Modellers who fly with two flaps on one receiver output need the second flap's servo to turn the other way. We sell the standard servo and want a reversed 9 g sub-micro analog servo to go with it.

1. Volume is 100,000 a year. Works cost is to stay under $3.00, lead included.
2. Mass is 9 g nominal, without lead and plug.
3. It drops into the usual airframe pocket, 23.3 × 12.3 mm and 17 mm deep, with a lead slot at one end. Two 2 mm screws at 27.8 mm centres hold it on the pocket's rim. Span over the mounting is at most 36 mm; total height with arm is at most 35 mm.
4. Stall torque is 0.157 N m at 5 V. It must carry 0.4 kg lastingly on a 1 mm wire pushrod, 12 mm from the axis.
5. It turns 60° in 0.13 s or less at 5 V, unloaded.
6. It turns at least 160° between its end stops, and must survive being driven against them at 5 V stall.
7. Free play at the arm is at most 2°.
8. Supply is 4.8 to 6 V from the receiver, and at most 4 W when stalled at 5 V.
9. It obeys 1 to 2 ms pulses and turns opposite to the standard servo on the same signal.
10. The lead is 450 mm, with the universal three-way plug for 0.64 mm square pins at 2.54 mm.
11. The output takes our existing arms: 21-tooth spline, 4.8 mm across. One arm is supplied; the modeller adds his own 2 × 5 mm self-tapping screw after trimming.
12. It must run freely in damp summer air and in a dry heated room. Splash protection isn't needed.
13. We are a plastics moulder with bench assembly and no metal-cutting shop. Moulded sizes hold ±0.1 mm in general, and about ±0.03 mm only on a few features that are lapped and gauged.

**Design reasoning**

**What the flap asks of the shaft**

At the 12 mm hole, 0.157 N m is 157 / 12 = 13 N. The lasting load is 0.4 × 9.81 × 12 = 47 N mm, under a third of stall. So the teeth are sized by stall and the motor's heat by the lasting load.

The pocket allows a case of 23 × 12 mm, with 0.15 mm clearance a side. With 0.8 mm walls, about 21.4 × 10.4 mm is left inside at the widest level. Every wheel has to fit that width.

**A motor standing on end**

A brushed 10 mm motor, 8 mm over its flats and 12 mm long, gives 1.5 mN m at 5 V stall and 20,000 rpm free. Laid lengthwise beside the position sensor it would leave 21.4 - 12 - 8.4 = 1 mm for pinion and partition, and would need a crown gear. Standing up, it takes 8 mm of length and drives plain spur gears.

The sensor is a 5 kilohm potentiometer on the output's own axis. There it reads the arm's position without the gear train's play, and its 1.5 mm brass shaft doubles as a gear shaft. Motor, gear pin and output stand at y = -5.6, -0.2 and 5.5 mm from the case's middle.

**201:1 on two shaft lines**

Four stages, 9:46, 9:38, 9:28 and 7:21, give 201:1. Three stages would need 5.9:1 each. With a 7-tooth pinion of module 0.4, the last wheel would then be about 16 mm across, too wide for the case. With four, the largest wheel is 9.5 mm.

The gears stack alternately on the pin and the sensor's shaft. Modules grow from 0.2 to 0.4 mm and faces from 0.7 to 3.8 mm as torque rises. The gear deck lies 1 mm below the upper seam, which makes room for the wide faces.

Through lead and bridge the motor draws about 0.7 A, so it gives 1.3 mN m. Then 1.3 × 201 × 0.6 = 157 mN m at the output, with 0.6 an assumed efficiency. Free speed is 20,000 / 201.4 = 99 rpm, or 0.10 s for 60°; gear drag should make that about 0.11 s.

**Plastic teeth at their limit**

Metal gears would stand more abuse, but they mean bought cut parts in each servo. The cost aim and the lack of a cutting shop decide for moulded gears. The teeth have a 25° pressure angle, round roots and outward-shifted pinions.

At the last mesh the tooth force is 157 / 4.28 = 37 N along the pitch line, or 41 N in total. The third gear, with the 7-tooth pinion, is therefore glass-filled nylon, and the output gear is acetal. Root stresses are estimated at 69 and 56 MPa, against strengths of about 100 and 65. The motor pinion and the first two gears are plain nylon. The second gear's pinion meets 157 / 3 / 4.31 = 12 N on smaller teeth. Damp halves nylon's strength, so this stress must be worked out, and the gear glass-filled if it is too high.

**Bearings without ball races**

A ball race at the output would cost more than the bushing moulded into the cover. That bushing is 4.86 mm in bore and 2.25 mm long. If the tooth force and the arm's pull both landed on it, the pressure would be 54 / (4.8 × 2.25) = 5 MPa. Nylon bears that.

Below, the sensor's shaft runs in a 1.53 mm bore in the deck, continued by a saddle close under the second gear. The sensor's own bush is left clear. The shaft bears an estimated 240 MPa at stall, against a yield near 310.

The other shaft is a bought needle roller, 1 × 13.8 mm. Taken as a beam 9.35 mm long, it sees about 41 × 7.3 × 2.05 / 9.35 = 66 N mm, or 670 MPa. Mild steel would bend; hardened bearing steel doesn't.

At ±0.1 mm these small teeth would bind or lose mesh. The lapped and gauged features are therefore spent on the bores, seats and journal that set the gears' centres. A gear on the pin, for instance, has a bore of 1.03 mm, +0.035/-0.025.

**A case in three layers**

Motor and sensor go in from below, gears from above. So a middle case carries the deck, and two covers close it. All three are moulded in unfilled nylon, because the case is also the bearing. Plain nylon gears and case swell alike in damp air.

Two tongues locate the top cover. At ±0.1 mm on tongue and seat the fit can close by 0.1 mm a side, so a play of 0.02 mm would bind. The tongues therefore have 0.12 mm play a side, and crush ribs 0.22 mm high that take it up: 0.1 mm of each rib is crushed, give or take 0.1 mm. The cover's bushing, pin socket and tongue seats come from one mould core, which holds their centres. Four bought 1.2 × 18 mm screws pass from below through the lower two layers and cut their thread in the top cover. The mounting tabs are 1.9 mm thick.

**Stops before the sensor's end**

A lug on the output wheel meets two ribs in the tower, 180° of travel apart. The sensor's track covers 220°, so the stops land first. Contact is 1.5 × 1.1 mm at 3.95 mm radius: 157 / 3.95 / 1.65 = 24 MPa.

**Reversal by crossed wires**

The two motor wires cross, and so do the potentiometer's outer two. Crossing the motor's alone would drive the output away from its target. This way the reversed version needs no board of its own.

The board is FR4, 9.8 × 11.6 × 0.8 mm, under the potentiometer. It carries an analog controller, a limit on the motor's current and a 1.2 A bridge; even without the limit, a stalled motor at 6 V would take at most 6 / 6.2 = 0.97 A. The five inner wires have slack loops, so the board is soldered outside the case. Lead and plug are bought. A notch 0.85 mm high squeezes the 1.1 mm cores and relieves the solder joints.

**Putting it together**

1. Motor and potentiometer, already wired, are glued in from below.
2. The gear pin is pressed to the floor of its seat, and the first gear goes on.
3. The motor pinion is pressed on with an anvil under the shaft's rear end. The first gear is held in mesh under the pinion's hub and goes down with it.
4. Second, third and output gears follow, greased. The output gear fits the sensor's flat one way only.
5. The top cover is pressed onto its tongues; the soldered board, the bottom cover and the screws close the case.
6. After a test of direction, neutral, travel and current, the label and arm go on.

For service, the four screws come out and the top cover is pulled off its tongues. The arm pulls off its spline once its screw is out.

**Check against the brief**

1. Cost: not costed; quotes and bench time must be summed against $3.00 before release. Moulded gears, moulded bearings, bought pin and shared board serve it.
2. Mass: 9 g nominal, with no margin, and not yet shown. Bought parts take 4.7 g; the rest must be added up from the model, then weighed.
3. Fit: met, but for the length in damp air. The case is 23 × 12 mm and 15.4 mm deep under the tabs, 32.6 mm over them; with the arm it is 31 mm high. The screws sit at 27.8 mm. Moulded 0.1 mm over size and swollen by about 1%, the length is 23.1 × 1.01 = 23.3 mm and fills the pocket: the case must be 0.1 mm shorter.
4. Torque: 0.157 N m by calculation, to be tested because the efficiency is assumed. At the lasting load the motor's heat is (0.7 / 3)² × 6.2 = 0.34 W; warming is to be tested.
5. Speed: about 0.11 s expected; to be tested.
6. Travel: met, 180° between the stops; pulses of 1 to 2 ms should use about the middle half of it. Survival at the stops is to be tested, since the teeth have little margin at 5 V stall. The motor then makes 0.7² × 6.2 = 3 W of heat; how long it bears that must be found, and the board may need a stall cut-out, which it lacks.
7. Free play: missed. The estimate is 2.2° ± 0.9° over the gauged limits. Tighter bores would bind in part of a lot. Will you accept up to 2.2 + 0.9 = 3.1°, plus what damp air adds (see 12), or pay for tighter bores, with the parts sorted and matched at the bench so that none binds? Whether these bring the play down to 2° must first be worked out.
8. Supply: to be tested. 5 × 0.7 = 3.5 W is expected at 5 V, but at the upper limit of 0.8 A it is 4 W, with no margin, so the board's current limit must be set below that.
9. Pulses and direction: the crossed wires give the direction. Swing is to be tested, and the controller's 4.8 to 6 V range, pin order and timing parts must be confirmed with its supplier before boards are ordered.
10. Lead and plug: met, with 450 mm and three ways at 2.54 mm for 0.64 mm pins.
11. Spline and arm: the sizes are met, the grip is to be tested. The arm's socket is 0.03 mm under the spline's size, which is less than the general moulding tolerance, so spline and socket need gauging too. The 2 × 5 mm screw goes 4.2 mm into its 4.6 mm hole. The arm must not fly without its screw.
12. Damp and dry running: to be tested. The acetal and glass-filled gears swell less than the nylon around them; how far that opens the last mesh must be calculated, as it adds to the play under 7.
13. Shop limits: missed on paper. Eleven features are gauged, but the teeth themselves and the gears' end play of 0.05 mm at each thrust face are not, so both must be proved on the first mouldings, as must the top cover's centring on its crush ribs. At ±0.1 mm teeth and end play can each bind: the gears need more end play and wider gaps between their wheels under a taller top cover, to be worked out from the stacked heights, the sensor's shaft more float to match, to be agreed with its supplier, and the teeth lapping and gauging, if the shop can take that on. The stepped edge between middle case and bottom cover has 0.05 mm play a side and can close by 0.1 mm, as the tongues could, so it needs 0.12 mm too. About one servo in a hundred may still mesh tightly at the motor, to be caught by its current in the final test; at the far limits some meshes briefly lose full overlap, so their tip sizes must be worked out again.

Two weaknesses come with plastic teeth. Without a limit, a stall at 6 V would take the acetal ones to about 56 × 1.2 = 67 MPa, just past their strength, and a hand that forces the arm can strip them. A flap let go in flight can bring the aircraft down on someone, so the control board holds the motor to its 5 V stall current, about 0.7 A; that adds parts to the board both versions share, and these are still to be chosen with the controller's supplier before boards are ordered. The leaflet forbids turning the arm by hand, and asks for a check of the flap before each flight. Still to be tested with the limit are the stall torque at 5 V, which has nothing to spare, and a sudden jam at 6 V, where the rotor's momentum adds to the load. The model that follows doesn't have the changes that 3, 11 and 13 leave open; release waits for them, for the costing, calculations and tests named above and for your answer under 7.

design.py (build123d, millimetres) builds the pieces and their assembly, and ends with product, the parts list, where each made piece names the folder of its shop programs. Part 1 of 2:

FILE: design.py
"""Reversed 9 g sub-micro analog servo: moulded case, four spur stages, potentiometer feedback, single arm, 450 mm lead."""
from collections import namedtuple
from math import acos, cos, degrees, pi, radians, sin, tan

from build123d import *


# Case. Heights are from the base; the lead leaves toward +y.
CASE_W, CASE_L, CASE_R = 12, 23, 0.8  # at the lower seam, where it is widest
LOWER_SEAM, UPPER_SEAM, CASE_TOP, TOWER_TOP = 5.2, 15.4, 22, 26
DRAFT = 0.5
SEAM_BREAK, EDGE_R = 0.12, 0.35
WALL, ROOT_R = 0.8, 0.25  # and the radius of inside corners
STEP_W, STEP_H = 0.4, 0.6  # stepped edge at the lower seam
DECK_UNDER, DECK_TOP, MOTOR_FACE = 13.2, 14.4, 13.6  # the deck lies below the upper seam, and is thinner over the motor
TONGUE_W, TONGUE_T, TONGUE_H = 4.4, 0.5, 0.7  # one on each end wall locates the top cover
TONGUE_PLAY, TONGUE_RIB = 0.12, 0.22  # play a side, and the height of the crush ribs that take it up
SLIP, LEAD_IN = 0.05, 0.15  # play a side at spigots and pockets, and their chamfer
CLOSE_FIT = 0.02  # on the diameter of the seats that set the gears' centres
TAB_SPAN, TAB_T, TAB_HOLES, TAB_HOLE_D, TAB_SLOT = 32.6, 1.9, 27.8, 2.1, 1.1  # for 2 mm mounting screws
TOWER_D, BOSS_D, BOSS_BLEND, TOWER_EDGE_R, TOWER_ROOT_R = 11.5, 6, 0.4, 0.5, 0.3
PIP_D, PIP_H, COLLAR_D, COLLAR_H = 2.2, 0.7, 6.4, 0.2  # crown over the gear pin's socket, and collar under the arm's hub
LABEL_W, LABEL_L, LABEL_R, LABEL_T, LABEL_Y = 10, 6.6, 0.5, 0.1, -7.3

# Shaft lines
OUTPUT_Y, PIN_Y = 5.5, -0.2
MOTOR_Y = -5.6

# Case screws, from below into the top cover
SCREW_X, SCREW_Y, POST_R, TOP_POST_R = 4.5, 10, 1.45, 1.3
SCREW_D, SCREW_L, SCREW_PITCH, HEAD_D, HEAD_H = 1.2, 18, 0.4, 1.8, 0.5
SCREW_CLEAR, SCREW_PILOT, HEAD_RECESS_D, HEAD_SEAT, FOOT_R = 1.3, 1, 2, 0.7, 1.7
SCREW_WAIST, PILOT_TOP, SCREW_THREAD_L = 10, 20.4, 5  # the two drafted ends of a hole through the middle case meet at its waist

# Gear train, 201:1, moulded 25 degree involute teeth. Centres and pinion shift give the wheel's shift; each root clears its mate's tip
Stage = namedtuple("Stage", "module pinion wheel centres shift pinion_tip wheel_tip")
STAGE_1 = Stage(0.2, 9, 46, PIN_Y - MOTOR_Y, 0.2, 1.14, 4.62)
STAGE_2 = Stage(0.25, 9, 38, OUTPUT_Y - PIN_Y, 0.1, 1.4, 4.74)
STAGE_3 = Stage(0.3, 9, 28, OUTPUT_Y - PIN_Y, 0.35, 1.74, 4.53)
STAGE_4 = Stage(0.4, 7, 21, OUTPUT_Y - PIN_Y, 0.25, 1.87, 4.58)
PRESSURE_ANGLE, BACKLASH, TIP_GAP = 25, 0.02, 0.05
ROOT_ROUND = 0.3  # in modules: height of the round between two teeth
RUN, JOURNAL_RUN = 0.03, 0.06  # on the diameter of a gear's bore, and of the output's bushing
PIN_RUN_BAND, SHAFT_BAND = [-0.025, 0.035], [-0.025, 0.04]  # gauged limits of the bores that turn on the gear pin, and of those on the potentiometer's shaft
BUSH_BAND, JOURNAL_BAND = [-0.035, 0.04], [-0.055, 0.02]  # of the output's bearing; the moulds' cores are lapped to suit
PIN_SEAT_BAND, MOTOR_SEAT_BAND = [-0.04, 0.02], [-0.04, 0.03]  # of the seats that hold the gear pin and the motor's boss
END_PLAY, WHEEL_GAP = 0.05, 0.35  # at each thrust face, and between wheels that overlap
FACE_1, FACE_2, FACE_3, FACE_4 = 0.7, 1.2, 2.4, 3.8
GEAR_1_Z = DECK_TOP + 0.25
GEAR_2_Z = GEAR_1_Z + FACE_1 + WHEEL_GAP
GEAR_3_Z = GEAR_2_Z + FACE_2 + WHEEL_GAP
OUTPUT_Z = GEAR_3_Z + FACE_3 + WHEEL_GAP
SHOULDER_D, SHOULDER_H = 5.8, 0.1  # the output gear's thrust face
THRUST_Z = OUTPUT_Z + FACE_4 + SHOULDER_H + END_PLAY  # underside of the top cover's bushing and pin socket
PINION_Z, PINION_HUB_D, PINION_GRIP = 14.55, 2.6, 0.03  # its hub stands over the first wheel, level with the second
PINION_BORE_TOL = 0.03  # the motor's knurl bites in the largest bore
PINION_FACE, PINION_H = GEAR_2_Z - PINION_Z, GEAR_2_Z + FACE_2 - PINION_Z
PIN_D, PIN_L, PIN_Z, PIN_GRIP = 1, 13.8, 11.9, 0.03  # a needle roller is never over its length, so the top cover seats clear of its end
PIN_BOSS_D, PIN_BLOCK_W, SOCKET_TOP = 2.6, 3, 26
BUSH_D, SADDLE_D, SADDLE_ANGLE = 6.1, 3.6, 240  # the output's upper bearing in the tower, and its lower one on the deck
HUB_WALL, RIM_WALL, RING_DEPTH = 0.9, 1.05, 2.4  # the output gear is cored out between hub and rim
DIMPLE_D, DIMPLE_H, GATE_D, GATE_R, OUTPUT_GATE_R = 1.5, 0.2, 0.6, 2.7, 3.6  # each gate's stub lies sunk in the wheel's underside
LUG_OUT, LUG_GAP, LUG_TEETH, STOP_ANGLE, TRAVEL = 4.7, 0.15, 2, 16, 180  # the lug stands on the output wheel, between bushing and tower wall
LUG_ANGLE = LUG_TEETH * 360 / STAGE_4.wheel

# Output: 21-tooth micro servo spline
SPLINE_TEETH, SPLINE_D, SPLINE_ROOT, SPLINE_Z, SPLINE_L, SPLINE_GRIP = 21, 4.8, 4.3, 26.3, 3, 0.03
ARM_SCREW_PILOT, ARM_SCREW_DEPTH = 1.6, 4.6  # for the 2 x 5 self-tapping screw that is fitted once the arm is trimmed
ARM_ANGLE = 5
ARM_Z, ARM_H, ARM_T, ARM_EDGE_R = 26.4, 4.6, 1.6, 0.25
HUB_D, TIP_D, TIP_AT = 7.3, 5, 11.8
ARM_REACH, ARM_HOLE_PITCH, ARM_HOLE_D = 12, 2.6, 1.2
RECESS_D, RECESS_H, HUB_HOLE_D = 4.8, 0.9, 2.3

# Motor, frame size M10
MOTOR_D, MOTOR_FLATS, MOTOR_L, CAP_L = 10, 8, 12, 1.6
MOTOR_BOSS_D, MOTOR_BOSS_H, MOTOR_SHAFT_D = 3.8, 0.7, 1
KNURL_D, KNURL_L, KNURL_RIDGES = 1.06, 1, 12  # straight knurl at the shaft's end: it drives the pinion's hub when the nylon has relaxed
MOTOR_TAG_X, MOTOR_TAG_L, MOTOR_OHMS = 3, 0.6, 6.2
ARMATURE_D, ARMATURE_L, ARMATURE_Z, REAR_BOSS_D, REAR_BOSS_H = 6, 8.8, -1.2, 3, 0.4
TAG_W, TAG_T = 0.9, 0.2
MOTOR_Z = MOTOR_FACE - MOTOR_L
UNIT_FIT, MOTOR_FLOAT = 0.03, 0.05  # bearing play within motor and potentiometer, and the rotor's end float

# Potentiometer
POT_D, POT_H, POT_FLAT, POT_BUSH_D, POT_BUSH_H = 9.2, 3.6, 3.8, 3, 0.5
POT_SHAFT_D, POT_SHAFT_TOP, POT_FLOAT = 1.5, 23.8, 0.15  # it floats further each way than the gears do
KEY_FLAT, KEY_L, KEY_ROOM = 0.45, 2, 0.3  # the flat at its tip, and the room in the output gear beyond its end and its step
CRUSH_R, CRUSH_L, CRUSH_PITCH = 0.15, 1.3, 0.6  # two ribs in the gear stand 0.1 into the flat and are crushed, which leaves no lash
POT_TAG_PITCH, POT_TAG_Y, POT_TAG_L = 2, 2.5, 1.8
WIPER_D, WIPER_H, WIPER_Z = 5, 1.3, -1
POT_Z = DECK_UNDER - POT_H
PILLAR_X, PILLAR_W = 3.8, 1.2  # two pillars of the bottom cover stand behind it, and locate the board on their way

# Control board, caught between the bottom cover's ledges and the middle case's ribs
BOARD_W, BOARD_FROM, BOARD_TO, BOARD_T, BOARD_NOTCH_R = 9.8, -1.2, 10.4, 0.8, 0.5
BOARD_TOP = LOWER_SEAM - STEP_H
BOARD_Z = BOARD_TOP - BOARD_T
RIB_X, RIB_Y, RIB_T = 4.4, 8.25, 0.7
LEAD_PAD_PITCH, LEAD_PAD_Y = 1.6, 8.8
POT_PAD_X, MOTOR_PAD_X, WIRE_PAD_Y = (-3.8, 3.8, 0), 1.75, 0.3  # reference, wiper, ground
WIRE_D = 0.5

# Lead, and its JR universal plug for 0.64 mm square pins at 2.54 mm
CORE_D, LEAD_PINCH = 1.1, 0.25  # the case squeezes the insulation, which relieves the solder joints
LEAD_Z = BOARD_TOP + CORE_D / 2
PLUG_L, PLUG_W, PLUG_T, GRIP_L, GRIP_W, PLUG_PITCH = 14, 7.8, 2.6, 5, 8.5, 2.54
WAY_W, PLUG_NOSE, PLUG_PIN = 1.9, 0.8, 0.64
SOCKET_W, SOCKET_L, CONTACT_L, STRIP_T = 1.7, 4.6, 11.6, 0.2
BARREL_L = 3.6
PLUG_AT = Location((-71, 43.8, 0.35), (4, -50, -78))
LEAD_WAY = [
    (-1.5, 16.7, 4.3, -0.9, -0.8, 0), (-4.6, 19.2, 5.1, -0.3, -0.9, 0.7), (-7.2, 20.1, 5.5, 0.1, -0.4, 1.2), (-10.5, 20, 5.6, 0, 0.5, 1),
    (-15.5, 19.7, 5.2, -0.3, 0.8, 0.7), (-21, 18, 3.9, -0.5, 0.6, 0.8), (-24.5, 14.5, 3.2, -0.7, 0.5, 0.6), (-27.9, 10.5, 3.4, -0.7, 0.8, 0.3),
    (-29.4, 7.1, 6.9, -1.2, 0.2, 0), (-27.1, 7, 11.8, -0.8, 0, 0.9), (-22.3, 10.4, 12.9, 0.1, 0.3, 1.2), (-16.6, 15.9, 10.5, 0.7, -0.3, 1),
    (-10.5, 22.2, 9, 0.8, -0.8, 0.3), (-5, 27, 7.2, 0.6, -0.9, -0.1), (-1.8, 28.7, 10.1, 0.6, -0.9, -0.2), (-1.6, 28, 14.4, 0.7, -0.8, -0.2),
    (-4.7, 24.2, 17.6, 0.6, -0.8, -0.3), (-10.3, 19.4, 18.2, 0.8, -0.8, -0.3), (-16.8, 12.9, 18, 0.6, -0.7, -0.6), (-23.4, 7.2, 18.4, 0.6, -0.7, -0.6),
    (-28.8, 3.8, 14.9, 0.8, -0.6, -0.5), (-29.8, 5, 9.5, 1.1, -0.2, -0.2), (-29.6, 6.9, 4.2, 0.9, -0.7, 0), (-26.3, 10.4, 0.4, 0.6, -0.9, 0),
    (-19.5, 14.2, 0.9, 0.5, -1, 0), (-12.2, 18.7, 1, 0.7, -0.9, -0.1), (-7.3, 23.5, 0.4, 0.8, -0.8, 0), (-3.7, 26.1, 2.1, 0.6, -0.9, -0.4),
    (-1.8, 25.3, 6.8, 0.8, -0.6, -0.4), (-5, 20.1, 11, 0.9, -0.7, -0.1), (-8.7, 15, 12.9, 0.8, -0.7, -0.4), (-13.6, 10, 12.5, 0.7, -0.7, -0.5),
    (-19.6, 6.2, 11.1, 0.5, -0.7, -0.7), (-25.9, 3.7, 8, 0.7, -0.4, -0.8), (-29.4, 3.5, 4.6, 0.7, -0.2, -0.8), (-31.2, 7.5, 2.3, 0.7, -0.1, -0.9),
    (-30.9, 11.6, 1, 1, -0.4, -0.5), (-28.6, 15.9, 1.3, 0.9, -0.4, -0.5), (-26.4, 21.3, 2.6, 0.9, 0, -0.8), (-24.5, 26.8, 4.7, 0.1, 0.3, -1.2),
    (-22.9, 32.7, 6, -0.7, 0.3, -0.8), (-23.5, 37.7, 7.7, -0.5, 0.2, -1), (-25.5, 41.8, 9.8, -0.6, 0.2, -0.9), (-28.2, 43.8, 12.7, -0.7, 0.2, -0.8),
    (-31.2, 42.6, 14.8, -0.6, 0.2, -1), (-33.9, 39.9, 15, 0.2, 0, -1.2), (-35.1, 36.6, 13.7, 1, 0.2, -0.7), (-35.6, 33.1, 11.6, 1.1, -0.2, -0.2),
    (-37.2, 30.2, 8.5, 1, -0.5, -0.2), (-39.1, 26.6, 5.1, 0.9, -0.6, 0.1), (-41.9, 23, 2.8, 0.9, -0.6, -0.3), (-45.1, 19.6, 1.6, 0.6, -1, 0.5),
    (-49.4, 17.4, 1.8, 0, -0.3, 1.2), (-53.8, 17.4, 2, 0, 0.3, 1.1), (-57.1, 18.8, 1.9, 0.1, 0.4, 1), (-59.9, 21.2, 1.7, 0.4, 0.3, 1),
    (-60.6, 25.3, 1.5, 0.8, -0.1, 0.9), (-61.2, 31, 2.8, 1.2, -0.1, 0.3), (-61.4, 35.8, 5.9, 1.1, 0.1, -0.3), (-60.5, 37.8, 9.9, 1.1, 0.1, -0.2),
    (-59.5, 37.4, 13.5, 1, 0.4, -0.4), (-57.2, 35.3, 15.4, 0.7, 0.7, -0.4), (-54.7, 34.4, 17.2, 0.5, 0.9, -0.4), (-51.7, 33, 18.5, 0.6, 0.9, 0),
    (-48.4, 29.9, 17.4, 0.8, 0.7, 0.1), (-44.5, 26.2, 15.8, 0.8, 0.7, 0.4), (-40.6, 21.8, 15.1, 0.8, 0.5, 0.6), (-37.6, 15.9, 15, 0.8, 0.3, 0.7),
    (-34.4, 11.2, 13, 0.9, 0.2, 0.6), (-31.9, 10.2, 9.3, 1, 0.4, 0.4), (-30.5, 12.1, 5.3, 0.7, 0.7, 0.6), (-31.1, 16.4, 2.8, 0.4, 0.4, 1),
    (-32.4, 21.9, 1.8, -0.4, 0, 1.2), (-33.7, 29, 1.3, -1.1, -0.2, 0.5), (-35.5, 36.6, 1.5, -1.1, -0.3, -0.3), (-38.1, 42.3, 1.3, -0.9, -0.5, -0.1),
    (-41.7, 47.6, 3.3, -0.9, -0.6, -0.2), (-45.5, 51.1, 6, -0.6, -1, 0.1), (-49, 53.1, 8.4, -0.2, -1, 0.3), (-53.7, 51.7, 10.7, 0.4, -0.5, 1.7),
    (-57.8, 48, 14.6, -0.8, 1.7, 0.2), (-60.8, 46.6, 13.9, -0.5, 2.1, -0.2),
]

ON_BASE = (Align.CENTER, Align.CENTER, Align.MIN)
HANGING = (Align.CENTER, Align.CENTER, Align.MAX)
LEAD_PADS = [(k * LEAD_PAD_PITCH, LEAD_PAD_Y) for k in (1, 0, -1)]  # brown, red, orange
POT_PADS = [(x, WIRE_PAD_Y) for x in POT_PAD_X]
MOTOR_PADS = [(k * MOTOR_PAD_X, WIRE_PAD_Y) for k in (-1, 1)]
SCREWS = [(sx * SCREW_X, sy * SCREW_Y) for sy in (1, -1) for sx in (1, -1)]


def level(z):
    return Plane.XY.offset(z)


def lean(height):
    """How far a drafted wall moves in over this height."""
    return abs(height) * tan(radians(DRAFT))


def drafted(outline, height, way=1):
    """The outline raised by height (lowered, if negative), its walls leaning in by the draft (out, if way is -1)."""
    z = outline.faces()[0].center().Z
    with BuildPart() as prism:
        extrude(outline, abs(height), dir=(0, 0, height))
        draft(prism.faces().filter_by(Plane.XY, reverse=True), level(z), DRAFT * way * height / abs(height))
    return prism.part


def case_outline(z, inset=0, length=CASE_L):
    """The case seen from above at height z, or a line inside it by inset."""
    less = inset + lean(z - LOWER_SEAM)
    with BuildSketch(level(z)) as outline:
        RectangleRounded(CASE_W - 2 * less, length - 2 * less, max(CASE_R - less, 0.3))
    return outline.sketch


def room_outline(z, inset=WALL, post=POST_R):
    """The inside of the case at height z, with a screw post in each corner."""
    less = inset + lean(z - LOWER_SEAM)
    half_w, half_l = CASE_W / 2 - less, CASE_L / 2 - less
    with BuildSketch() as outline:
        Rectangle(2 * half_w, 2 * half_l)
        with GridLocations(2 * (SCREW_X + post), 2 * (SCREW_Y + post), 2, 2):
            RectangleRounded(4 * post, 4 * post, post, mode=Mode.SUBTRACT)
        fillet(outline.vertices().filter_by(lambda v: max(abs(v.X) - half_w, abs(v.Y) - half_l) > -0.001), 2 * ROOT_R)
    return Pos(0, 0, z) * outline.sketch


def room(outline, depth):
    """A drafted hollow with a rounded floor."""
    with BuildPart() as hollow:
        add(drafted(outline, depth))
        fillet(hollow.faces().sort_by(Axis.Z)[-1 if depth > 0 else 0].edges(), ROOT_R)
    return hollow.part


def tower_outline(z, inset=0):
    """The output tower, blended into the boss over the gear pin."""
    tower, boss, blend, apart = TOWER_D / 2 - inset, BOSS_D / 2 - inset, BOSS_BLEND + inset, OUTPUT_Y - PIN_Y
    bearing = degrees(acos(((boss + blend) ** 2 + apart**2 - (tower + blend) ** 2) / (2 * apart * (boss + blend))))
    centre = Vector(0, PIN_Y) + Vector(polar(boss + blend, 90 - bearing))
    a = Vector(0, PIN_Y) + Vector(polar(boss, 90 - bearing))
    b = centre + (Vector(0, OUTPUT_Y) - centre).normalized() * blend
    with BuildSketch(level(z)) as outline:
        with BuildLine():
            ThreePointArc((-a.X, a.Y), (0, PIN_Y - boss), a)
            RadiusArc(a, b, blend)
            ThreePointArc(b, (0, OUTPUT_Y + tower), (-b.X, b.Y))
            RadiusArc((-b.X, b.Y), (-a.X, a.Y), blend)
        make_face()
    return outline.sketch


def rim_at(part, z):
    """The outer edges of the flat faces at height z."""
    flats = part.faces().filter_by(Plane.XY).filter_by(lambda f: abs(f.center().Z - z) < 0.001)
    return [edge for flat in flats for edge in flat.outer_wire().edges()]


def polar(r, angle):
    return r * cos(radians(angle)), r * sin(radians(angle))


def involute(angle):
    return tan(angle) - angle


def toothed(z, module, teeth, shift, root, tip, thinner=0):
    """An involute gear's outline at height z, with round roots and a tooth on +y."""
    alpha = radians(PRESSURE_ANGLE)
    base = module * teeth / 2 * cos(alpha)
    at_base = (pi / 2 + 2 * shift * tan(alpha) - thinner / module) / teeth + involute(alpha)
    waist = root + ROOT_ROUND * module
    start = max(base, waist)
    if start - waist < 0.03:
        waist = start
    radii = [start + (tip - start) * (k / 4) ** 1.5 for k in range(5)]
    flank = [(r, degrees(at_base - involute(acos(base / r)))) for r in radii]
    foot, land, pitch = flank[0][1], flank[-1][1], 360 / teeth
    with BuildSketch(level(z)) as outline:
        with BuildLine():
            for middle in (90 + k * pitch for k in range(teeth)):
                for side in (-1, 1):
                    if waist < start:
                        Line(polar(waist, middle + side * foot), polar(start, middle + side * foot))
                    Spline(*[polar(r, middle + side * half) for r, half in flank])
                ThreePointArc(polar(tip, middle - land), polar(tip, middle), polar(tip, middle + land))
                ThreePointArc(polar(waist, middle + foot), polar(root, middle + pitch / 2), polar(waist, middle + pitch - foot))
        make_face()
    return outline.sketch


def root_radius(stage, mate_tip):
    return stage.centres - mate_tip - TIP_GAP


def pinion_outline(stage, z):
    return toothed(z, stage.module, stage.pinion, stage.shift, root_radius(stage, stage.wheel_tip), stage.pinion_tip)


def wheel_outline(stage, z):
    alpha, teeth = radians(PRESSURE_ANGLE), stage.pinion + stage.wheel
    working = acos(stage.module * teeth / 2 * cos(alpha) / stage.centres)
    shift = (involute(working) - involute(alpha)) * teeth / (2 * tan(alpha)) - stage.shift
    return toothed(z, stage.module, stage.wheel, shift, root_radius(stage, stage.pinion_tip), stage.wheel_tip, BACKLASH)


def spline_outline(z, less=0):
    tooth = [(SPLINE_ROOT, -0.42), (SPLINE_D, -0.1), (SPLINE_D, 0.1), (SPLINE_ROOT, 0.42)]
    with BuildSketch(level(z)) as outline:
        Polygon(*[polar((d - less) / 2, (k + share) * 360 / SPLINE_TEETH) for k in range(SPLINE_TEETH) for d, share in tooth], align=None)
    return outline.sketch


def sector(z, inner, outer, middle, angle):
    """A part of a ring about the origin, at height z."""
    with BuildSketch(level(z)) as outline:
        Circle(outer)
        Circle(inner, mode=Mode.SUBTRACT)
        Polygon((0, 0), *[polar(2 * outer, middle + share * angle) for share in (-0.5, -0.25, 0, 0.25, 0.5)], align=None, mode=Mode.INTERSECT)
    return outline.sketch


def flatted(z, d, flat, both=False):
    """A circle at height z with a flat toward -y, or with one on each side."""
    with BuildSketch(level(z)) as outline:
        Circle(d / 2)
        with Locations((0, -flat)):
            Rectangle(2 * d, 2 * flat if both else 2 * d, align=(Align.CENTER, Align.MIN), mode=Mode.INTERSECT)
    return outline.sketch


def mouth(d, size=LEAD_IN):
    """The lead-in of a bore that opens downward at z = 0."""
    return Solid.make_cone(d / 2 + size, d / 2, size)


def gate_dimple():
    """It opens downward at z = 0, round the stub that a pin gate leaves."""
    with BuildPart() as dimple:
        Cone(DIMPLE_D / 2, (DIMPLE_D - DIMPLE_H) / 2, DIMPLE_H, align=ON_BASE)
        with Locations((0, 0, DIMPLE_H)):
            Cylinder(GATE_D / 2, DIMPLE_H - END_PLAY, align=HANGING, mode=Mode.SUBTRACT)
    return dimple.part


def pillar_outlines(z, to_x, more=0):
    """The two pillars behind the potentiometer, from their round noses out to to_x."""
    length = to_x - PILLAR_X + more
    with BuildSketch(level(z)) as outline:
        with Locations((0, OUTPUT_Y)), GridLocations(2 * to_x - length, 0, 2, 1):
            RectangleRounded(length, PILLAR_W + 2 * more, BOARD_NOTCH_R - SLIP + more)
    return outline.sketch


def make_bottom_cover():
    with BuildPart() as cover:
        add(drafted(case_outline(LOWER_SEAM), -LOWER_SEAM))
        fillet(rim_at(cover, 0), EDGE_R)
        chamfer(rim_at(cover, LOWER_SEAM), SEAM_BREAK)
        # Tray with four posts, and the rebate that takes the middle case
        add(room(room_outline(BOARD_TOP), WALL - BOARD_TOP), mode=Mode.SUBTRACT)
        extrude(case_outline(LOWER_SEAM, STEP_W), -STEP_H, mode=Mode.SUBTRACT)
        # Feet that back the recesses of the screw heads
        with BuildSketch(level(WALL)):
            Rectangle(CASE_W - WALL, CASE_L - WALL)
            with GridLocations(2 * (SCREW_X + FOOT_R), 2 * (SCREW_Y + FOOT_R), 2, 2):
                RectangleRounded(4 * FOOT_R, 4 * FOOT_R, FOOT_R, mode=Mode.INTERSECT)
        extrude(amount=HEAD_SEAT)
        # Ledges just clear of the board and of the motor's cap
        for x, y, under in ((RIB_X, BOARD_FROM + RIB_T / 2, BOARD_Z), (RIB_X, RIB_Y, BOARD_Z), (MOTOR_TAG_X + 1, MOTOR_Y, MOTOR_Z)):
            reach, top = (CASE_W - WALL) / 2 - x, under - SLIP
            with BuildSketch(level(top)):
                with Locations((0, y)), GridLocations(2 * x + reach, 0, 2, 1):
                    Rectangle(reach, RIB_T)
            extrude(amount=WALL / 2 - top, taper=-DRAFT)
        # Pillars through the board's notches to the potentiometer's back, tied to the side walls up to the board's top
        top = POT_Z - SLIP
        for outline in pillar_outlines(top, CASE_W / 2 - WALL - 2 * SLIP, -lean(top - BOARD_Z)).faces():
            add(drafted(outline, WALL / 2 - top, -1))
        chamfer(rim_at(cover, top), 0.1)
        with BuildSketch(level(BOARD_TOP)):
            with Locations((0, OUTPUT_Y)), GridLocations(CASE_W - 2 * WALL, 0, 2, 1):
                Rectangle(WALL, RIB_T)
        extrude(amount=WALL / 2 - BOARD_TOP, taper=-DRAFT)
        with Locations(*SCREWS):
            Cylinder(SCREW_CLEAR / 2, LOWER_SEAM, align=ON_BASE, mode=Mode.SUBTRACT)
            Cylinder(HEAD_RECESS_D / 2, HEAD_SEAT, align=ON_BASE, mode=Mode.SUBTRACT)
        add(motor_pocket(MOTOR_Z - SLIP, BOARD_TOP), mode=Mode.SUBTRACT)
        add(lead_notch(), mode=Mode.SUBTRACT)
    return cover.part


def motor_pocket(floor, opening):
    """It bites into the two posts at that end, which guide the can."""
    seat = flatted(floor, MOTOR_D + 2 * SLIP, MOTOR_FLATS / 2 + SLIP, both=True)
    return drafted(Pos(0, MOTOR_Y) * seat, opening - floor, -1)


def lead_notch():
    """Where the lead is pinched at the lower seam."""
    with BuildPart() as notch:
        with Locations((0, CASE_L / 2 - WALL / 2, BOARD_TOP)):
            Box(3 * CORE_D + LEAD_PINCH, 2 * WALL, CORE_D - LEAD_PINCH, align=ON_BASE)
    return notch.part


def tongues(play=0):
    """On the end walls at the upper seam, flush with their inner faces, with crush ribs; with play, their seats in the top cover."""
    outer = CASE_L / 2 - lean(UPPER_SEAM - LOWER_SEAM) - WALL + TONGUE_T
    with BuildPart() as pair:
        with Locations((0, 0, UPPER_SEAM)):
            Box(TONGUE_W + 2 * play, 2 * (outer + play), TONGUE_H + 2 * play, align=ON_BASE)
        chamfer(rim_at(pair, UPPER_SEAM + TONGUE_H + 2 * play), LEAD_IN)
        if not play:
            # One rib on each tongue's outer face and one on each side, tapered to lead the cover on
            ribs = [(0, outer), (TONGUE_W / 2, outer - TONGUE_T / 2), (-TONGUE_W / 2, outer - TONGUE_T / 2)]
            with Locations(*[(x, way * y, UPPER_SEAM) for x, y in ribs for way in (1, -1)]):
                Cone(TONGUE_RIB, TONGUE_RIB / 2, TONGUE_H - 2 * LEAD_IN, align=ON_BASE)
    return pair.part


def make_middle_case():
    inside = CASE_W - WALL - STEP_W  # ribs end within the side walls
    with BuildPart() as case:
        add(drafted(case_outline(LOWER_SEAM), UPPER_SEAM - LOWER_SEAM))
        chamfer(rim_at(case, LOWER_SEAM), SEAM_BREAK)
        chamfer(rim_at(case, UPPER_SEAM), SEAM_BREAK / 2)
        # Spigot into the bottom cover, tongues into the top cover, and the well of the gear deck
        extrude(case_outline(LOWER_SEAM, STEP_W + SLIP), -STEP_H)
        chamfer(rim_at(case, BOARD_TOP), SEAM_BREAK)
        add(tongues())
        add(room(room_outline(UPPER_SEAM), DECK_TOP - UPPER_SEAM), mode=Mode.SUBTRACT)
        extrude(room_outline(UPPER_SEAM), TONGUE_H, mode=Mode.SUBTRACT)
        add(room(room_outline(BOARD_TOP), DECK_UNDER - BOARD_TOP), mode=Mode.SUBTRACT)
        add(motor_pocket(MOTOR_FACE, MOTOR_Z), mode=Mode.SUBTRACT)
        # Partition and end rib key the motor's flats; partition and side ribs stop the board from above
        swell = lean(MOTOR_FACE - BOARD_TOP)
        flat = MOTOR_FLATS / 2 + SLIP + swell
        end_rib = CASE_L / 2 - WALL * 0.75 + MOTOR_Y - flat
        with BuildSketch(level(BOARD_TOP)):
            with Locations((0, MOTOR_Y + flat + WALL / 2)):
                Rectangle(inside - 2 * swell, WALL)
            with Locations((0, MOTOR_Y - flat - end_rib / 2)):
                Rectangle(RIB_T, end_rib)
            with Locations((0, RIB_Y)), GridLocations(RIB_X + inside / 2 - swell, 0, 2, 1):
                Rectangle(inside / 2 - swell - RIB_X, RIB_T)
        extrude(amount=MOTOR_FACE - BOARD_TOP, taper=-DRAFT)
        # Block for the gear pin, whose face keys the potentiometer's flat
        block_from, block_to = MOTOR_Y + flat + 0.1, OUTPUT_Y - POT_FLAT - SLIP
        with BuildSketch(level(DECK_UNDER)):
            with Locations((0, (block_from + block_to) / 2)):
                RectangleRounded(PIN_BLOCK_W, block_to - block_from, 0.3)
        extrude(amount=PIN_Z - WALL - DECK_UNDER, taper=DRAFT)
        # Thrust face under the first gear; the saddle carries the second, and bears the output's shaft close under it
        with Locations((0, PIN_Y, DECK_TOP)):
            Cylinder(PIN_BOSS_D / 2, GEAR_1_Z - END_PLAY - DECK_TOP, align=ON_BASE)
        saddle = sector(DECK_TOP, POT_SHAFT_D / 4, SADDLE_D / 2, 90, SADDLE_ANGLE)
        extrude(Pos(0, OUTPUT_Y) * saddle, GEAR_2_Z - END_PLAY - DECK_TOP)
        # Seats of pin, motor and potentiometer, the shaft's bearing, and the screws' holes
        with Locations((0, PIN_Y, PIN_Z)):
            Cylinder((PIN_D - PIN_GRIP) / 2, GEAR_1_Z - PIN_Z, align=ON_BASE, mode=Mode.SUBTRACT)
        with Locations(Location((0, PIN_Y, GEAR_1_Z - END_PLAY), (180, 0, 0))):
            add(mouth(PIN_D - PIN_GRIP), mode=Mode.SUBTRACT)
        for y, d, start, end in ((MOTOR_Y, MOTOR_BOSS_D + CLOSE_FIT, MOTOR_FACE, DECK_TOP),
                                 (OUTPUT_Y, POT_BUSH_D + 2 * SLIP, DECK_UNDER, DECK_UNDER + POT_BUSH_H + SLIP),
                                 (OUTPUT_Y, POT_SHAFT_D + RUN, DECK_UNDER + POT_BUSH_H + SLIP, GEAR_2_Z)):
            with Locations((0, y, start)):
                Cylinder(d / 2, end - start, align=ON_BASE, mode=Mode.SUBTRACT)
                add(mouth(d), mode=Mode.SUBTRACT)
        with Locations(*[(x, y, SCREW_WAIST) for x, y in SCREWS]):
            Cone(SCREW_CLEAR / 2, SCREW_CLEAR / 2 + lean(UPPER_SEAM - SCREW_WAIST), UPPER_SEAM - SCREW_WAIST, align=ON_BASE, mode=Mode.SUBTRACT)
            Cone(SCREW_CLEAR / 2 + lean(SCREW_WAIST - BOARD_TOP), SCREW_CLEAR / 2, SCREW_WAIST - BOARD_TOP, align=HANGING, mode=Mode.SUBTRACT)
        add(lead_notch(), mode=Mode.SUBTRACT)
    return case.part


def make_top_cover():
    ceiling, tower_ceiling = CASE_TOP - WALL, TOWER_TOP - WALL
    with BuildPart() as tabs:
        add(drafted(case_outline(UPPER_SEAM, length=TAB_SPAN), TAB_T))
        fillet(rim_at(tabs, UPPER_SEAM + TAB_T), EDGE_R)
        with Locations((0, 0, UPPER_SEAM + TAB_T)):
            with GridLocations(0, TAB_HOLES, 1, 2):
                CounterSinkHole(TAB_HOLE_D / 2, TAB_HOLE_D / 2 + LEAD_IN, counter_sink_angle=90)
            with GridLocations(0, TAB_SPAN, 1, 2):
                Box(TAB_SLOT, TAB_SPAN - TAB_HOLES, TAB_T, align=HANGING, mode=Mode.SUBTRACT)
    with BuildPart() as tower:
        # It is blended into the top face, as far as that is flat
        with Locations((0, 0, CASE_TOP)):
            Box(2 * CASE_W, 2 * CASE_L, WALL, align=HANGING)
        add(drafted(tower_outline(CASE_TOP), TOWER_TOP - CASE_TOP))
        fillet(tower.faces().filter_by(Plane.XY).sort_by(Axis.Z)[1].inner_wires()[0].edges(), TOWER_ROOT_R)
        fillet(rim_at(tower, TOWER_TOP), TOWER_EDGE_R)
        add(drafted(case_outline(ceiling, SLIP / 2), TOWER_TOP - ceiling), mode=Mode.INTERSECT)
        with Locations((0, PIN_Y, TOWER_TOP)):
            Cone(PIP_D / 2, PIP_D / 2 - LEAD_IN, PIP_H, align=ON_BASE)
        fillet(rim_at(tower, TOWER_TOP + PIP_H), EDGE_R)
        with Locations((0, OUTPUT_Y, TOWER_TOP)):
            Cone(COLLAR_D / 2, COLLAR_D / 2 - LEAD_IN, COLLAR_H, align=ON_BASE)
    # Gear room. The tower's room starts below the rounded ceiling, so that no lip is left under it
    with BuildPart() as gear_room:
        add(room(room_outline(UPPER_SEAM, post=TOP_POST_R), ceiling - UPPER_SEAM))
        add(room(tower_outline(ceiling - 2 * ROOT_R, WALL), tower_ceiling - ceiling + 2 * ROOT_R))
    with BuildPart() as cover:
        add(drafted(case_outline(UPPER_SEAM), CASE_TOP - UPPER_SEAM))
        fillet(rim_at(cover, CASE_TOP), EDGE_R)
        add(tabs.part)
        # Blends at the roots of the tabs
        root_z = UPPER_SEAM + TAB_T
        root_y = CASE_L / 2 - lean(root_z - LOWER_SEAM)
        with BuildSketch(Plane.YZ):
            with Locations((0, root_z)):
                Rectangle(2 * (root_y + ROOT_R), 2 * ROOT_R)
            with Locations((0, root_z + ROOT_R)), GridLocations(2 * (root_y + ROOT_R), 0, 2, 1):
                Circle(ROOT_R + lean(2 * ROOT_R), mode=Mode.SUBTRACT)
        extrude(amount=CASE_W / 2 - CASE_R, both=True)
        add(tower.part)
        add(gear_room.part, mode=Mode.SUBTRACT)
        add(tongues(TONGUE_PLAY), mode=Mode.SUBTRACT)
        # Shallow seat of the label
        with BuildSketch(level(CASE_TOP)):
            with Locations((0, LABEL_Y)):
                RectangleRounded(LABEL_W + 4 * SLIP, LABEL_L + 4 * SLIP, LABEL_R + 2 * SLIP)
        extrude(amount=-LABEL_T, mode=Mode.SUBTRACT)
        # Two ribs from the bushing to the tower's wall stop the output gear's lug
        for side in (1, -1):
            stop = sector(THRUST_Z, SHOULDER_D / 2, (TOWER_D - WALL) / 2, 90 + side * (TRAVEL + LUG_ANGLE + STOP_ANGLE) / 2, STOP_ANGLE)
            extrude(Pos(0, OUTPUT_Y) * stop, tower_ceiling - THRUST_Z)
        # Output bushing and the gear pin's socket, tied by a web
        with Locations((0, (OUTPUT_Y - BUSH_D / 2 + PIN_Y + PIN_BOSS_D / 2) / 2, THRUST_Z)):
            Box(RIB_T, PIN_BOSS_D, tower_ceiling - THRUST_Z, align=ON_BASE)
        for y, outside, bore, top in ((OUTPUT_Y, BUSH_D, SPLINE_D + JOURNAL_RUN, TOWER_TOP + COLLAR_H), (PIN_Y, PIN_BOSS_D, PIN_D + CLOSE_FIT, SOCKET_TOP)):
            with Locations((0, y, THRUST_Z)):
                Cylinder(outside / 2, tower_ceiling - THRUST_Z, align=ON_BASE)
                Cylinder(bore / 2, top - THRUST_Z, align=ON_BASE, mode=Mode.SUBTRACT)
                add(mouth(bore), mode=Mode.SUBTRACT)
        # Pilot holes of the case screws
        with Locations(*[(x, y, UPPER_SEAM) for x, y in SCREWS]):
            Cylinder(SCREW_PILOT / 2, PILOT_TOP - UPPER_SEAM, align=ON_BASE, mode=Mode.SUBTRACT)
            add(mouth(SCREW_PILOT), mode=Mode.SUBTRACT)
    return cover.part


def compound_gear(driven, face, driving, height, shaft):
    """A wheel with the next stage's pinion on top of it, loose on a shaft."""
    with BuildPart() as gear:
        extrude(wheel_outline(driven, 0), face)
        extrude(pinion_outline(driving, face), height - face)
        Cylinder((shaft + RUN) / 2, height, align=ON_BASE, mode=Mode.SUBTRACT)
        add(mouth(shaft + RUN), mode=Mode.SUBTRACT)
        with Locations((0, GATE_R)):
            add(gate_dimple(), mode=Mode.SUBTRACT)
    return gear.part


def make_first_gear():
    return compound_gear(STAGE_1, FACE_1, STAGE_2, GEAR_3_Z - END_PLAY - GEAR_1_Z, PIN_D)


def make_second_gear():
    return compound_gear(STAGE_2, FACE_2, STAGE_3, OUTPUT_Z - END_PLAY - GEAR_2_Z, POT_SHAFT_D)


def make_third_gear():
    return compound_gear(STAGE_3, FACE_3, STAGE_4, THRUST_Z - END_PLAY - GEAR_3_Z, PIN_D)


def make_output_gear():
    journal = SPLINE_Z - OUTPUT_Z
    top = journal + SPLINE_L
    with BuildPart() as spline:
        extrude(spline_outline(journal), SPLINE_L)
        with BuildSketch(Plane.XZ):
            Polygon((0, journal), (SPLINE_D / 2 + 0.1, journal), (SPLINE_D / 2 + 0.1, top - 0.45), (SPLINE_D / 2 - 0.35, top), (0, top), align=None)
        revolve(axis=Axis.Z, mode=Mode.INTERSECT)
    with BuildPart() as gear:
        extrude(wheel_outline(STAGE_4, 0), FACE_4)
        Cylinder(SHOULDER_D / 2, FACE_4 + SHOULDER_H, align=ON_BASE)
        Cylinder(SPLINE_D / 2, journal, align=ON_BASE)
        add(spline.part)
        # The stop lug rises from the teeth that never mesh
        extrude(sector(0, BUSH_D / 2 + LUG_GAP, LUG_OUT, 90, LUG_ANGLE), TOWER_TOP - WALL - LUG_GAP - OUTPUT_Z)
        # Cored out between hub and rim; the hub stands on the second gear, which hands a push on the arm down to the deck
        with BuildSketch(mode=Mode.PRIVATE) as hollow:
            Circle(root_radius(STAGE_4, STAGE_4.pinion_tip) - RIM_WALL)
            Circle(POT_SHAFT_D / 2 + HUB_WALL, mode=Mode.SUBTRACT)
        add(room(hollow.sketch, RING_DEPTH), mode=Mode.SUBTRACT)
        with Locations((0, OUTPUT_GATE_R)):
            add(gate_dimple(), mode=Mode.SUBTRACT)
        # Seat of the potentiometer's shaft: round, then a D that clocks the wiper to the lug. No end face meets the shaft
        seat = POT_SHAFT_TOP + KEY_ROOM - OUTPUT_Z
        Cylinder((POT_SHAFT_D + CLOSE_FIT) / 2, seat, align=ON_BASE, mode=Mode.SUBTRACT)
        add(mouth(POT_SHAFT_D + CLOSE_FIT), mode=Mode.SUBTRACT)
        with Locations((0, -KEY_FLAT - SLIP, seat)):
            Box(POT_SHAFT_D, KEY_FLAT, KEY_L, align=(Align.CENTER, Align.MAX, Align.MAX))
        with BuildSketch(level(seat)):
            with Locations((0, -KEY_FLAT - SLIP)), GridLocations(CRUSH_PITCH, 0, 2, 1):
                Circle(CRUSH_R)
        extrude(amount=-CRUSH_L)
        with Locations((0, 0, top)):
            CounterSinkHole(ARM_SCREW_PILOT / 2, ARM_SCREW_PILOT / 2 + 0.2, ARM_SCREW_DEPTH, 90)
    return gear.part


def make_arm():
    """It points along -y."""
    slant = degrees(acos((HUB_D - TIP_D) / 2 / TIP_AT))
    (hub_x, hub_y), (tip_x, tip_y) = polar(HUB_D / 2, slant - 90), polar(TIP_D / 2, slant - 90)
    with BuildPart() as arm:
        with BuildSketch(level(ARM_H - ARM_T), mode=Mode.PRIVATE) as blade:
            with BuildLine():
                ThreePointArc((hub_x, hub_y), (0, HUB_D / 2), (-hub_x, hub_y))
                Line((-hub_x, hub_y), (-tip_x, tip_y - TIP_AT))
                ThreePointArc((-tip_x, tip_y - TIP_AT), (0, -TIP_AT - TIP_D / 2), (tip_x, tip_y - TIP_AT))
                Line((tip_x, tip_y - TIP_AT), (hub_x, hub_y))
            make_face()
        add(drafted(blade.sketch, ARM_T))
        fillet(rim_at(arm, ARM_H), ARM_EDGE_R)
        Cone(HUB_D / 2 - lean(ARM_H - ARM_T), HUB_D / 2, ARM_H - ARM_T, align=ON_BASE)
        fillet(rim_at(arm, 0), ARM_EDGE_R)
        with Locations((0, 0, ARM_H)):
            Cone(RECESS_D / 2 - 0.1, RECESS_D / 2, RECESS_H, align=HANGING, mode=Mode.SUBTRACT)
            Hole(HUB_HOLE_D / 2)
            with Locations(*[(0, k * ARM_HOLE_PITCH - ARM_REACH) for k in range(3)]):
                Hole(ARM_HOLE_D / 2)
        # Socket for the 21-tooth spline, a thumb's push
        extrude(spline_outline(0, SPLINE_GRIP), SPLINE_Z + SPLINE_L - ARM_Z, mode=Mode.SUBTRACT)
        add(mouth(SPLINE_ROOT - 0.1, 0.4), mode=Mode.SUBTRACT)
    return arm.part


def make_motor_pinion():
    """Only the hub grips the motor's shaft, flush with its end; under the teeth the bore is a slip fit."""
    with BuildPart() as pinion:
        extrude(pinion_outline(STAGE_1, 0), PINION_FACE)
        with Locations((0, 0, PINION_FACE)):
            Cylinder(PINION_HUB_D / 2, PINION_H - PINION_FACE, align=ON_BASE)
        Hole((MOTOR_SHAFT_D - PINION_GRIP) / 2)
        Cylinder((MOTOR_SHAFT_D + CLOSE_FIT / 2) / 2, PINION_FACE, align=ON_BASE, mode=Mode.SUBTRACT)
        add(mouth(MOTOR_SHAFT_D + CLOSE_FIT / 2, 0.05), mode=Mode.SUBTRACT)
    return pinion.part


def make_label():
    with BuildPart() as label:
        with BuildSketch():
            RectangleRounded(LABEL_W, LABEL_L, LABEL_R)
        extrude(amount=LABEL_T)
    return label.part


def board_outline():
    """Notched round the two screw posts at the lead end, and for the two pillars that locate it."""
    with BuildSketch() as outline:
        with Locations((0, (BOARD_FROM + BOARD_TO) / 2)):
            Rectangle(BOARD_W, BOARD_TO - BOARD_FROM)
        with Locations((0, SCREW_Y + POST_R)), GridLocations(2 * (SCREW_X + POST_R), 0, 2, 1):
            RectangleRounded(4 * POST_R + 0.3, 4 * POST_R + 0.3, POST_R + 0.15, mode=Mode.SUBTRACT)
        add(pillar_outlines(0, CASE_W / 2, SLIP), mode=Mode.SUBTRACT)
    return outline.sketch


def make_control_board():
    with BuildPart() as board:
        extrude(board_outline(), BOARD_T)
    return board.part


def make_motor():
    """The can with its front bearing; the front face is z = 0."""
    with BuildPart() as can:
        extrude(flatted(0, MOTOR_D, MOTOR_FLATS / 2, both=True), CAP_L - MOTOR_L)
        fillet(rim_at(can, 0), EDGE_R)
        Cylinder(MOTOR_BOSS_D / 2, MOTOR_BOSS_H, align=ON_BASE)
        chamfer(rim_at(can, MOTOR_BOSS_H), LEAD_IN)
        Hole((MOTOR_SHAFT_D + UNIT_FIT) / 2)
        with Locations((0, 0, ARMATURE_Z + MOTOR_FLOAT)):
            Cylinder(ARMATURE_D / 2 + 0.2, ARMATURE_L + 2 * MOTOR_FLOAT, align=HANGING, mode=Mode.SUBTRACT)
    return can.part


def make_motor_cap():
    """Brush cap with two solder tags and the rear bearing, which is open to an anvil."""
    with BuildPart() as cap:
        extrude(flatted(0, MOTOR_D, MOTOR_FLATS / 2, both=True), CAP_L)
        chamfer(rim_at(cap, 0), LEAD_IN)
        Cylinder(REAR_BOSS_D / 2, REAR_BOSS_H, align=HANGING)
        with GridLocations(2 * MOTOR_TAG_X, 0, 2, 1):
            Box(TAG_W, TAG_T, MOTOR_TAG_L, align=HANGING)
        Hole((MOTOR_SHAFT_D + UNIT_FIT) / 2)
    return cap.part


def make_motor_rotor():
    """Shaft with its knurled end, and armature."""
    top = PINION_Z + PINION_H - MOTOR_FACE
    tip, ridge = 0.1, KNURL_D - MOTOR_SHAFT_D
    with BuildPart() as rotor:
        with Locations((0, 0, top)):
            Cylinder(MOTOR_SHAFT_D / 2, top + MOTOR_L + REAR_BOSS_H, align=HANGING)
        chamfer(rim_at(rotor, top), tip)
        with BuildSketch(level(top - tip)):
            with PolarLocations(KNURL_D / 2 - ridge, KNURL_RIDGES):
                RegularPolygon(ridge, 4)
        extrude(amount=-KNURL_L)
        with Locations((0, 0, ARMATURE_Z)):
            Cylinder(ARMATURE_D / 2, ARMATURE_L, align=HANGING)
    return rotor.part


def make_potentiometer():
    """Body with its key flat, bush and three solder tags; the front face is z = 0."""
    with BuildPart() as pot:
        extrude(flatted(0, POT_D, POT_FLAT), -POT_H)
        chamfer(rim_at(pot, 0), 2 * LEAD_IN)
        Cylinder(POT_BUSH_D / 2, POT_BUSH_H, align=ON_BASE)
        chamfer(rim_at(pot, POT_BUSH_H), LEAD_IN)
        with Locations((0, POT_TAG_Y - OUTPUT_Y, -POT_H)), GridLocations(POT_TAG_PITCH, 0, 3, 1):
            Box(TAG_W, TAG_T, POT_TAG_L, align=HANGING)
        Hole((POT_SHAFT_D + UNIT_FIT) / 2)
        with Locations((0, 0, WIPER_Z + POT_FLOAT)):
            Cylinder(WIPER_D / 2 + 0.1, WIPER_H + 2 * POT_FLOAT, align=HANGING, mode=Mode.SUBTRACT)
    return pot.part


def make_potentiometer_shaft():
    """Brass shaft with its wiper carrier; the flat faces -y when the wiper is at mid-track."""
    top = POT_SHAFT_TOP - DECK_UNDER
    with BuildPart() as shaft:
        with Locations((0, 0, -POT_H)):
            Cylinder(POT_SHAFT_D / 2, top - KEY_L + POT_H, align=ON_BASE)
        with Locations((0, 0, WIPER_Z)):
            Cylinder(WIPER_D / 2, WIPER_H, align=HANGING)
        extrude(flatted(top - KEY_L, POT_SHAFT_D, KEY_FLAT), KEY_L)
        chamfer(rim_at(shaft, top), LEAD_IN)
    return shaft.part


def make_gear_pin():
    """Hardened and ground needle roller."""
    with BuildPart() as pin:
        Cylinder(PIN_D / 2, PIN_L, align=ON_BASE)
        chamfer(pin.edges().filter_by(GeomType.CIRCLE), 0.1)
    return pin.part


def make_case_screw():
    """Miniature pan head with a No. 00 cross recess."""
    with BuildPart() as screw:
        Cylinder(HEAD_D / 2, HEAD_H, align=ON_BASE)
        fillet(rim_at(screw, HEAD_H), 0.2)
        Cylinder(SCREW_D / 2, SCREW_L, align=HANGING)
        chamfer(rim_at(screw, -SCREW_L), 0.25)
        with BuildSketch(level(HEAD_H)):
            Rectangle(1.1, 0.3)
            Rectangle(0.3, 1.1)
        extrude(amount=-0.4, mode=Mode.SUBTRACT)
    return screw.part


def make_plug_housing():
    """The pins enter at y = 0; the latches are on the underside."""
    latch_at, latch_l = PLUG_NOSE + SOCKET_L, 3.2
    floor = (PLUG_T - WAY_W) / 2
    with BuildPart() as plug:
        Box(PLUG_W, PLUG_L - GRIP_L, PLUG_T, align=(Align.CENTER, Align.MIN, Align.MIN))
        chamfer(plug.edges().filter_by(Axis.Y).group_by(Axis.Z)[0], 0.35)  # keys it in the receiver
        with Locations((0, PLUG_L - GRIP_L)):
            Box(GRIP_W, GRIP_L, PLUG_T, align=(Align.CENTER, Align.MIN, Align.MIN))
        with GridLocations(PLUG_PITCH, 0, 3, 1):
            with Locations((0, PLUG_NOSE, PLUG_T / 2)):
                Box(WAY_W, PLUG_L, WAY_W, align=(Align.CENTER, Align.MIN, Align.CENTER), mode=Mode.SUBTRACT)
            # Pin entries, and latch fingers whose noses stand behind the sockets
            with Locations((0, 0, PLUG_T / 2)):
                Box(PLUG_PIN + 0.3, 2 * PLUG_NOSE, PLUG_PIN + 0.3, mode=Mode.SUBTRACT)
            with Locations((0, latch_at - 1.4)):
                Box(WAY_W, latch_l + 1.4, floor, align=(Align.CENTER, Align.MIN, Align.MIN), mode=Mode.SUBTRACT)
            with Locations((0, latch_at)):
                Box(1.2, latch_l, floor, align=(Align.CENTER, Align.MIN, Align.MIN))
                Box(1.2, 0.8, floor + 0.45, align=(Align.CENTER, Align.MIN, Align.MIN))
    return plug.part

def make_plug_socket():
    """Box contact, strip and crimp barrel along y."""
    along = (Align.CENTER, Align.MIN, Align.CENTER)
    with BuildPart() as socket:
        Box(SOCKET_W, SOCKET_L, SOCKET_W, align=along)
        Box(PLUG_PIN, SOCKET_L, SOCKET_W - 2 * STRIP_T, align=along, mode=Mode.SUBTRACT)
        with Locations((0, 0, (SOCKET_W - STRIP_T) / 2)):
            Box(1, CONTACT_L, STRIP_T, align=along)
        with Locations(Location((0, CONTACT_L, 0), (90, 0, 0))):
            Cylinder(SOCKET_W / 2 - 0.05, BARREL_L, align=ON_BASE)
            Cylinder(CORE_D / 2, BARREL_L, align=ON_BASE, mode=Mode.SUBTRACT)
    return socket.part


def meshed(turn, teeth, mate_teeth, toward):
    """The angle of a gear that lies in direction toward from its mate, which stands at turn; all are measured from +y."""
    return (toward + 180 - (180 - (toward - turn) * teeth) / mate_teeth) % (360 / mate_teeth)


def cable(d, colour, way):
    return {"d": d, "finish": f"{colour} plastic", "through": [["case", [round(v, 3) for v in at], [round(v, 3) for v in Vector(toward).normalized()]] for at, toward in way]}


def lead_core(side):
    """Points and directions of one core (brown -1, red 0, orange 1), from its hole in the board to its socket in the plug."""
    in_plug = [(PLUG_AT * Pos(-side * PLUG_PITCH, y, PLUG_T / 2)).position for y in (PLUG_L + 1.5, PLUG_L - 0.5, PLUG_L - 2.5, PLUG_NOSE + CONTACT_L - BARREL_L)]
    guides = [Vector(-side * CORE_D, CASE_L / 2 + y, LEAD_Z) for y in (-1.6, 0, 2)]
    guides += [Vector(row[:3]) + Vector(row[3:]) * side for row in LEAD_WAY] + in_plug[:3]
    way = [((*LEAD_PADS[side + 1], LEAD_Z), (0, 1, 0))]
    for a, b, c, d in zip(guides, guides[1:], guides[2:], guides[3:]):  # a cubic B-spline
        way.append(((a + b * 4 + c) / 6, c - a))
        way.append(((a + b * 23 + c * 23 + d) / 48, d - a + (c - b) * 5))
    return way + [(at, in_plug[3] - in_plug[1]) for at in (in_plug[1], in_plug[3])]


def potentiometer_wire(pad_x, tag_x, turn_y):
    """Up from the board, and over in a slanting loop to its tag: slack that lets the board be lifted."""
    bend = 3.2 * WIRE_D
    out, back = Vector(0.8 * pad_x, turn_y, BOARD_TOP + bend), Vector(tag_x, turn_y, POT_Z - POT_TAG_L / 3)
    apex = (out + back) / 2 + Vector(0, (back - out).length / 2)
    return [((pad_x, WIRE_PAD_Y, BOARD_TOP), (0, 0, 1)), ((pad_x, WIRE_PAD_Y + bend, out.Z), (0, 1, 0)), (out, (0, 1, 0)), (apex, back - out),
            (back, (0, -1, 0)), ((tag_x, POT_TAG_Y + TAG_T / 2, back.Z), (0, -1, 0))]


def motor_wire(side, rise):
    """Down from the board, round a slack loop on the cover's floor, and back under the motor's cap to the tag on the other side."""
    z, turn_y, radius = WALL + WIRE_D / 2 + SLIP, 6, (MOTOR_PAD_X + MOTOR_TAG_X) / 2
    pad_x, tag_x = side * MOTOR_PAD_X, -side * MOTOR_TAG_X
    return [((pad_x, WIRE_PAD_Y, BOARD_Z), (0, 0, -1)), ((pad_x, WIRE_PAD_Y + 0.6, z + 0.6), (0, 1, -1)), ((pad_x, WIRE_PAD_Y + 2.1, z), (0, 1, 0)), ((pad_x, turn_y, z), (0, 1, 0)),
            (((pad_x + tag_x) / 2, turn_y + radius, z + rise), (-side, 0, 0)), ((tag_x, turn_y, z), (0, -1, 0)), ((tag_x, MOTOR_Y + TAG_T / 2, z), (0, -1, 0))]


if __name__ == "__main__":
    third_turn = meshed(ARM_ANGLE, STAGE_4.wheel, STAGE_4.pinion, 180)
    second_turn = meshed(third_turn, STAGE_3.wheel, STAGE_3.pinion, 0)
    first_turn = meshed(second_turn, STAGE_2.wheel, STAGE_2.pinion, 180)
    motor_turn = meshed(first_turn, STAGE_1.wheel, STAGE_1.pinion, 180)
    screw, socket = make_case_screw(), make_plug_socket()

    assembly = Compound(children=[
        Location((0, 0, 0)) * make_middle_case(),  # Middle case-1
        Location((0, 0, 0)) * make_top_cover(),  # Top cover-1
        Location((0, 0, 0)) * make_bottom_cover(),  # Bottom cover-1
        Location((0, MOTOR_Y, MOTOR_FACE)) * make_motor(),  # Motor-1
        Location((0, MOTOR_Y, MOTOR_FACE)) * make_motor_rotor(),  # Motor rotor-1
        Location((0, MOTOR_Y, MOTOR_Z)) * make_motor_cap(),  # Motor cap-1
        Location((0, MOTOR_Y, PINION_Z), motor_turn) * make_motor_pinion(),  # Motor pinion-1
        Location((0, OUTPUT_Y, DECK_UNDER)) * make_potentiometer(),  # Potentiometer-1
        Location((0, OUTPUT_Y, DECK_UNDER), ARM_ANGLE) * make_potentiometer_shaft(),  # Potentiometer shaft-1
        Location((0, PIN_Y, PIN_Z)) * make_gear_pin(),  # Gear pin-1
        Location((0, PIN_Y, GEAR_1_Z), first_turn) * make_first_gear(),  # First gear-1
        Location((0, OUTPUT_Y, GEAR_2_Z), second_turn) * make_second_gear(),  # Second gear-1
        Location((0, PIN_Y, GEAR_3_Z), third_turn) * make_third_gear(),  # Third gear-1
        Location((0, OUTPUT_Y, OUTPUT_Z), ARM_ANGLE) * make_output_gear(),  # Output gear-1
        Location((0, OUTPUT_Y, ARM_Z), ARM_ANGLE) * make_arm(),  # Arm-1
        Location((0, 0, BOARD_Z)) * make_control_board(),  # Control board-1
        *[Location((x, y, HEAD_SEAT), (180, 0, 0)) * screw for x, y in SCREWS],  # Case screw
        Location((0, LABEL_Y, CASE_TOP - LABEL_T)) * make_label(),  # Label-1
        PLUG_AT * make_plug_housing(),  # Plug housing-1
        *[PLUG_AT * Location((k * PLUG_PITCH, PLUG_NOSE, PLUG_T / 2)) * socket for k in (-1, 0, 1)],  # Plug socket
    ])

    MOTOR = "brushed DC motor M10, 6 V, 6.2 ohm, 20000 rpm and 1.5 mNm stall at 5 V, shaft with a knurled end"
    POT = "servo potentiometer 5k linear, 220 degrees, 1.5 mm shaft with a flat"
    PLUG = "JR universal servo plug, 3-way 2.54 mm, 3 A, with crimp sockets"
    CASE_BLACK, GEAR_WHITE = "#202022 plastic", "#f2f0e8 plastic"
    STALL_TORQUE = 0.157  # N m at 5 V
    UP, DOWN = [0, 0, 1], [0, 0, -1]
    screws = [f"Case screw-{k}" for k in (1, 2, 3, 4)]
    motor = ["Motor-1", "Motor rotor-1", "Motor cap-1"]
    pot = ["Potentiometer-1", "Potentiometer shaft-1"]
    plug = ["Plug housing-1", "Plug socket-1", "Plug socket-2", "Plug socket-3"]
    stop_left, stop_right = -TRAVEL / 2 - ARM_ANGLE, TRAVEL / 2 - ARM_ANGLE
    outer_hole = list(Vector(0, OUTPUT_Y, ARM_Z + ARM_H) + Vector(polar(ARM_REACH, ARM_ANGLE - 90)))

    product = {
        "name": "Reversed 9 g sub-micro analog servo",
        "yearly": 100000,
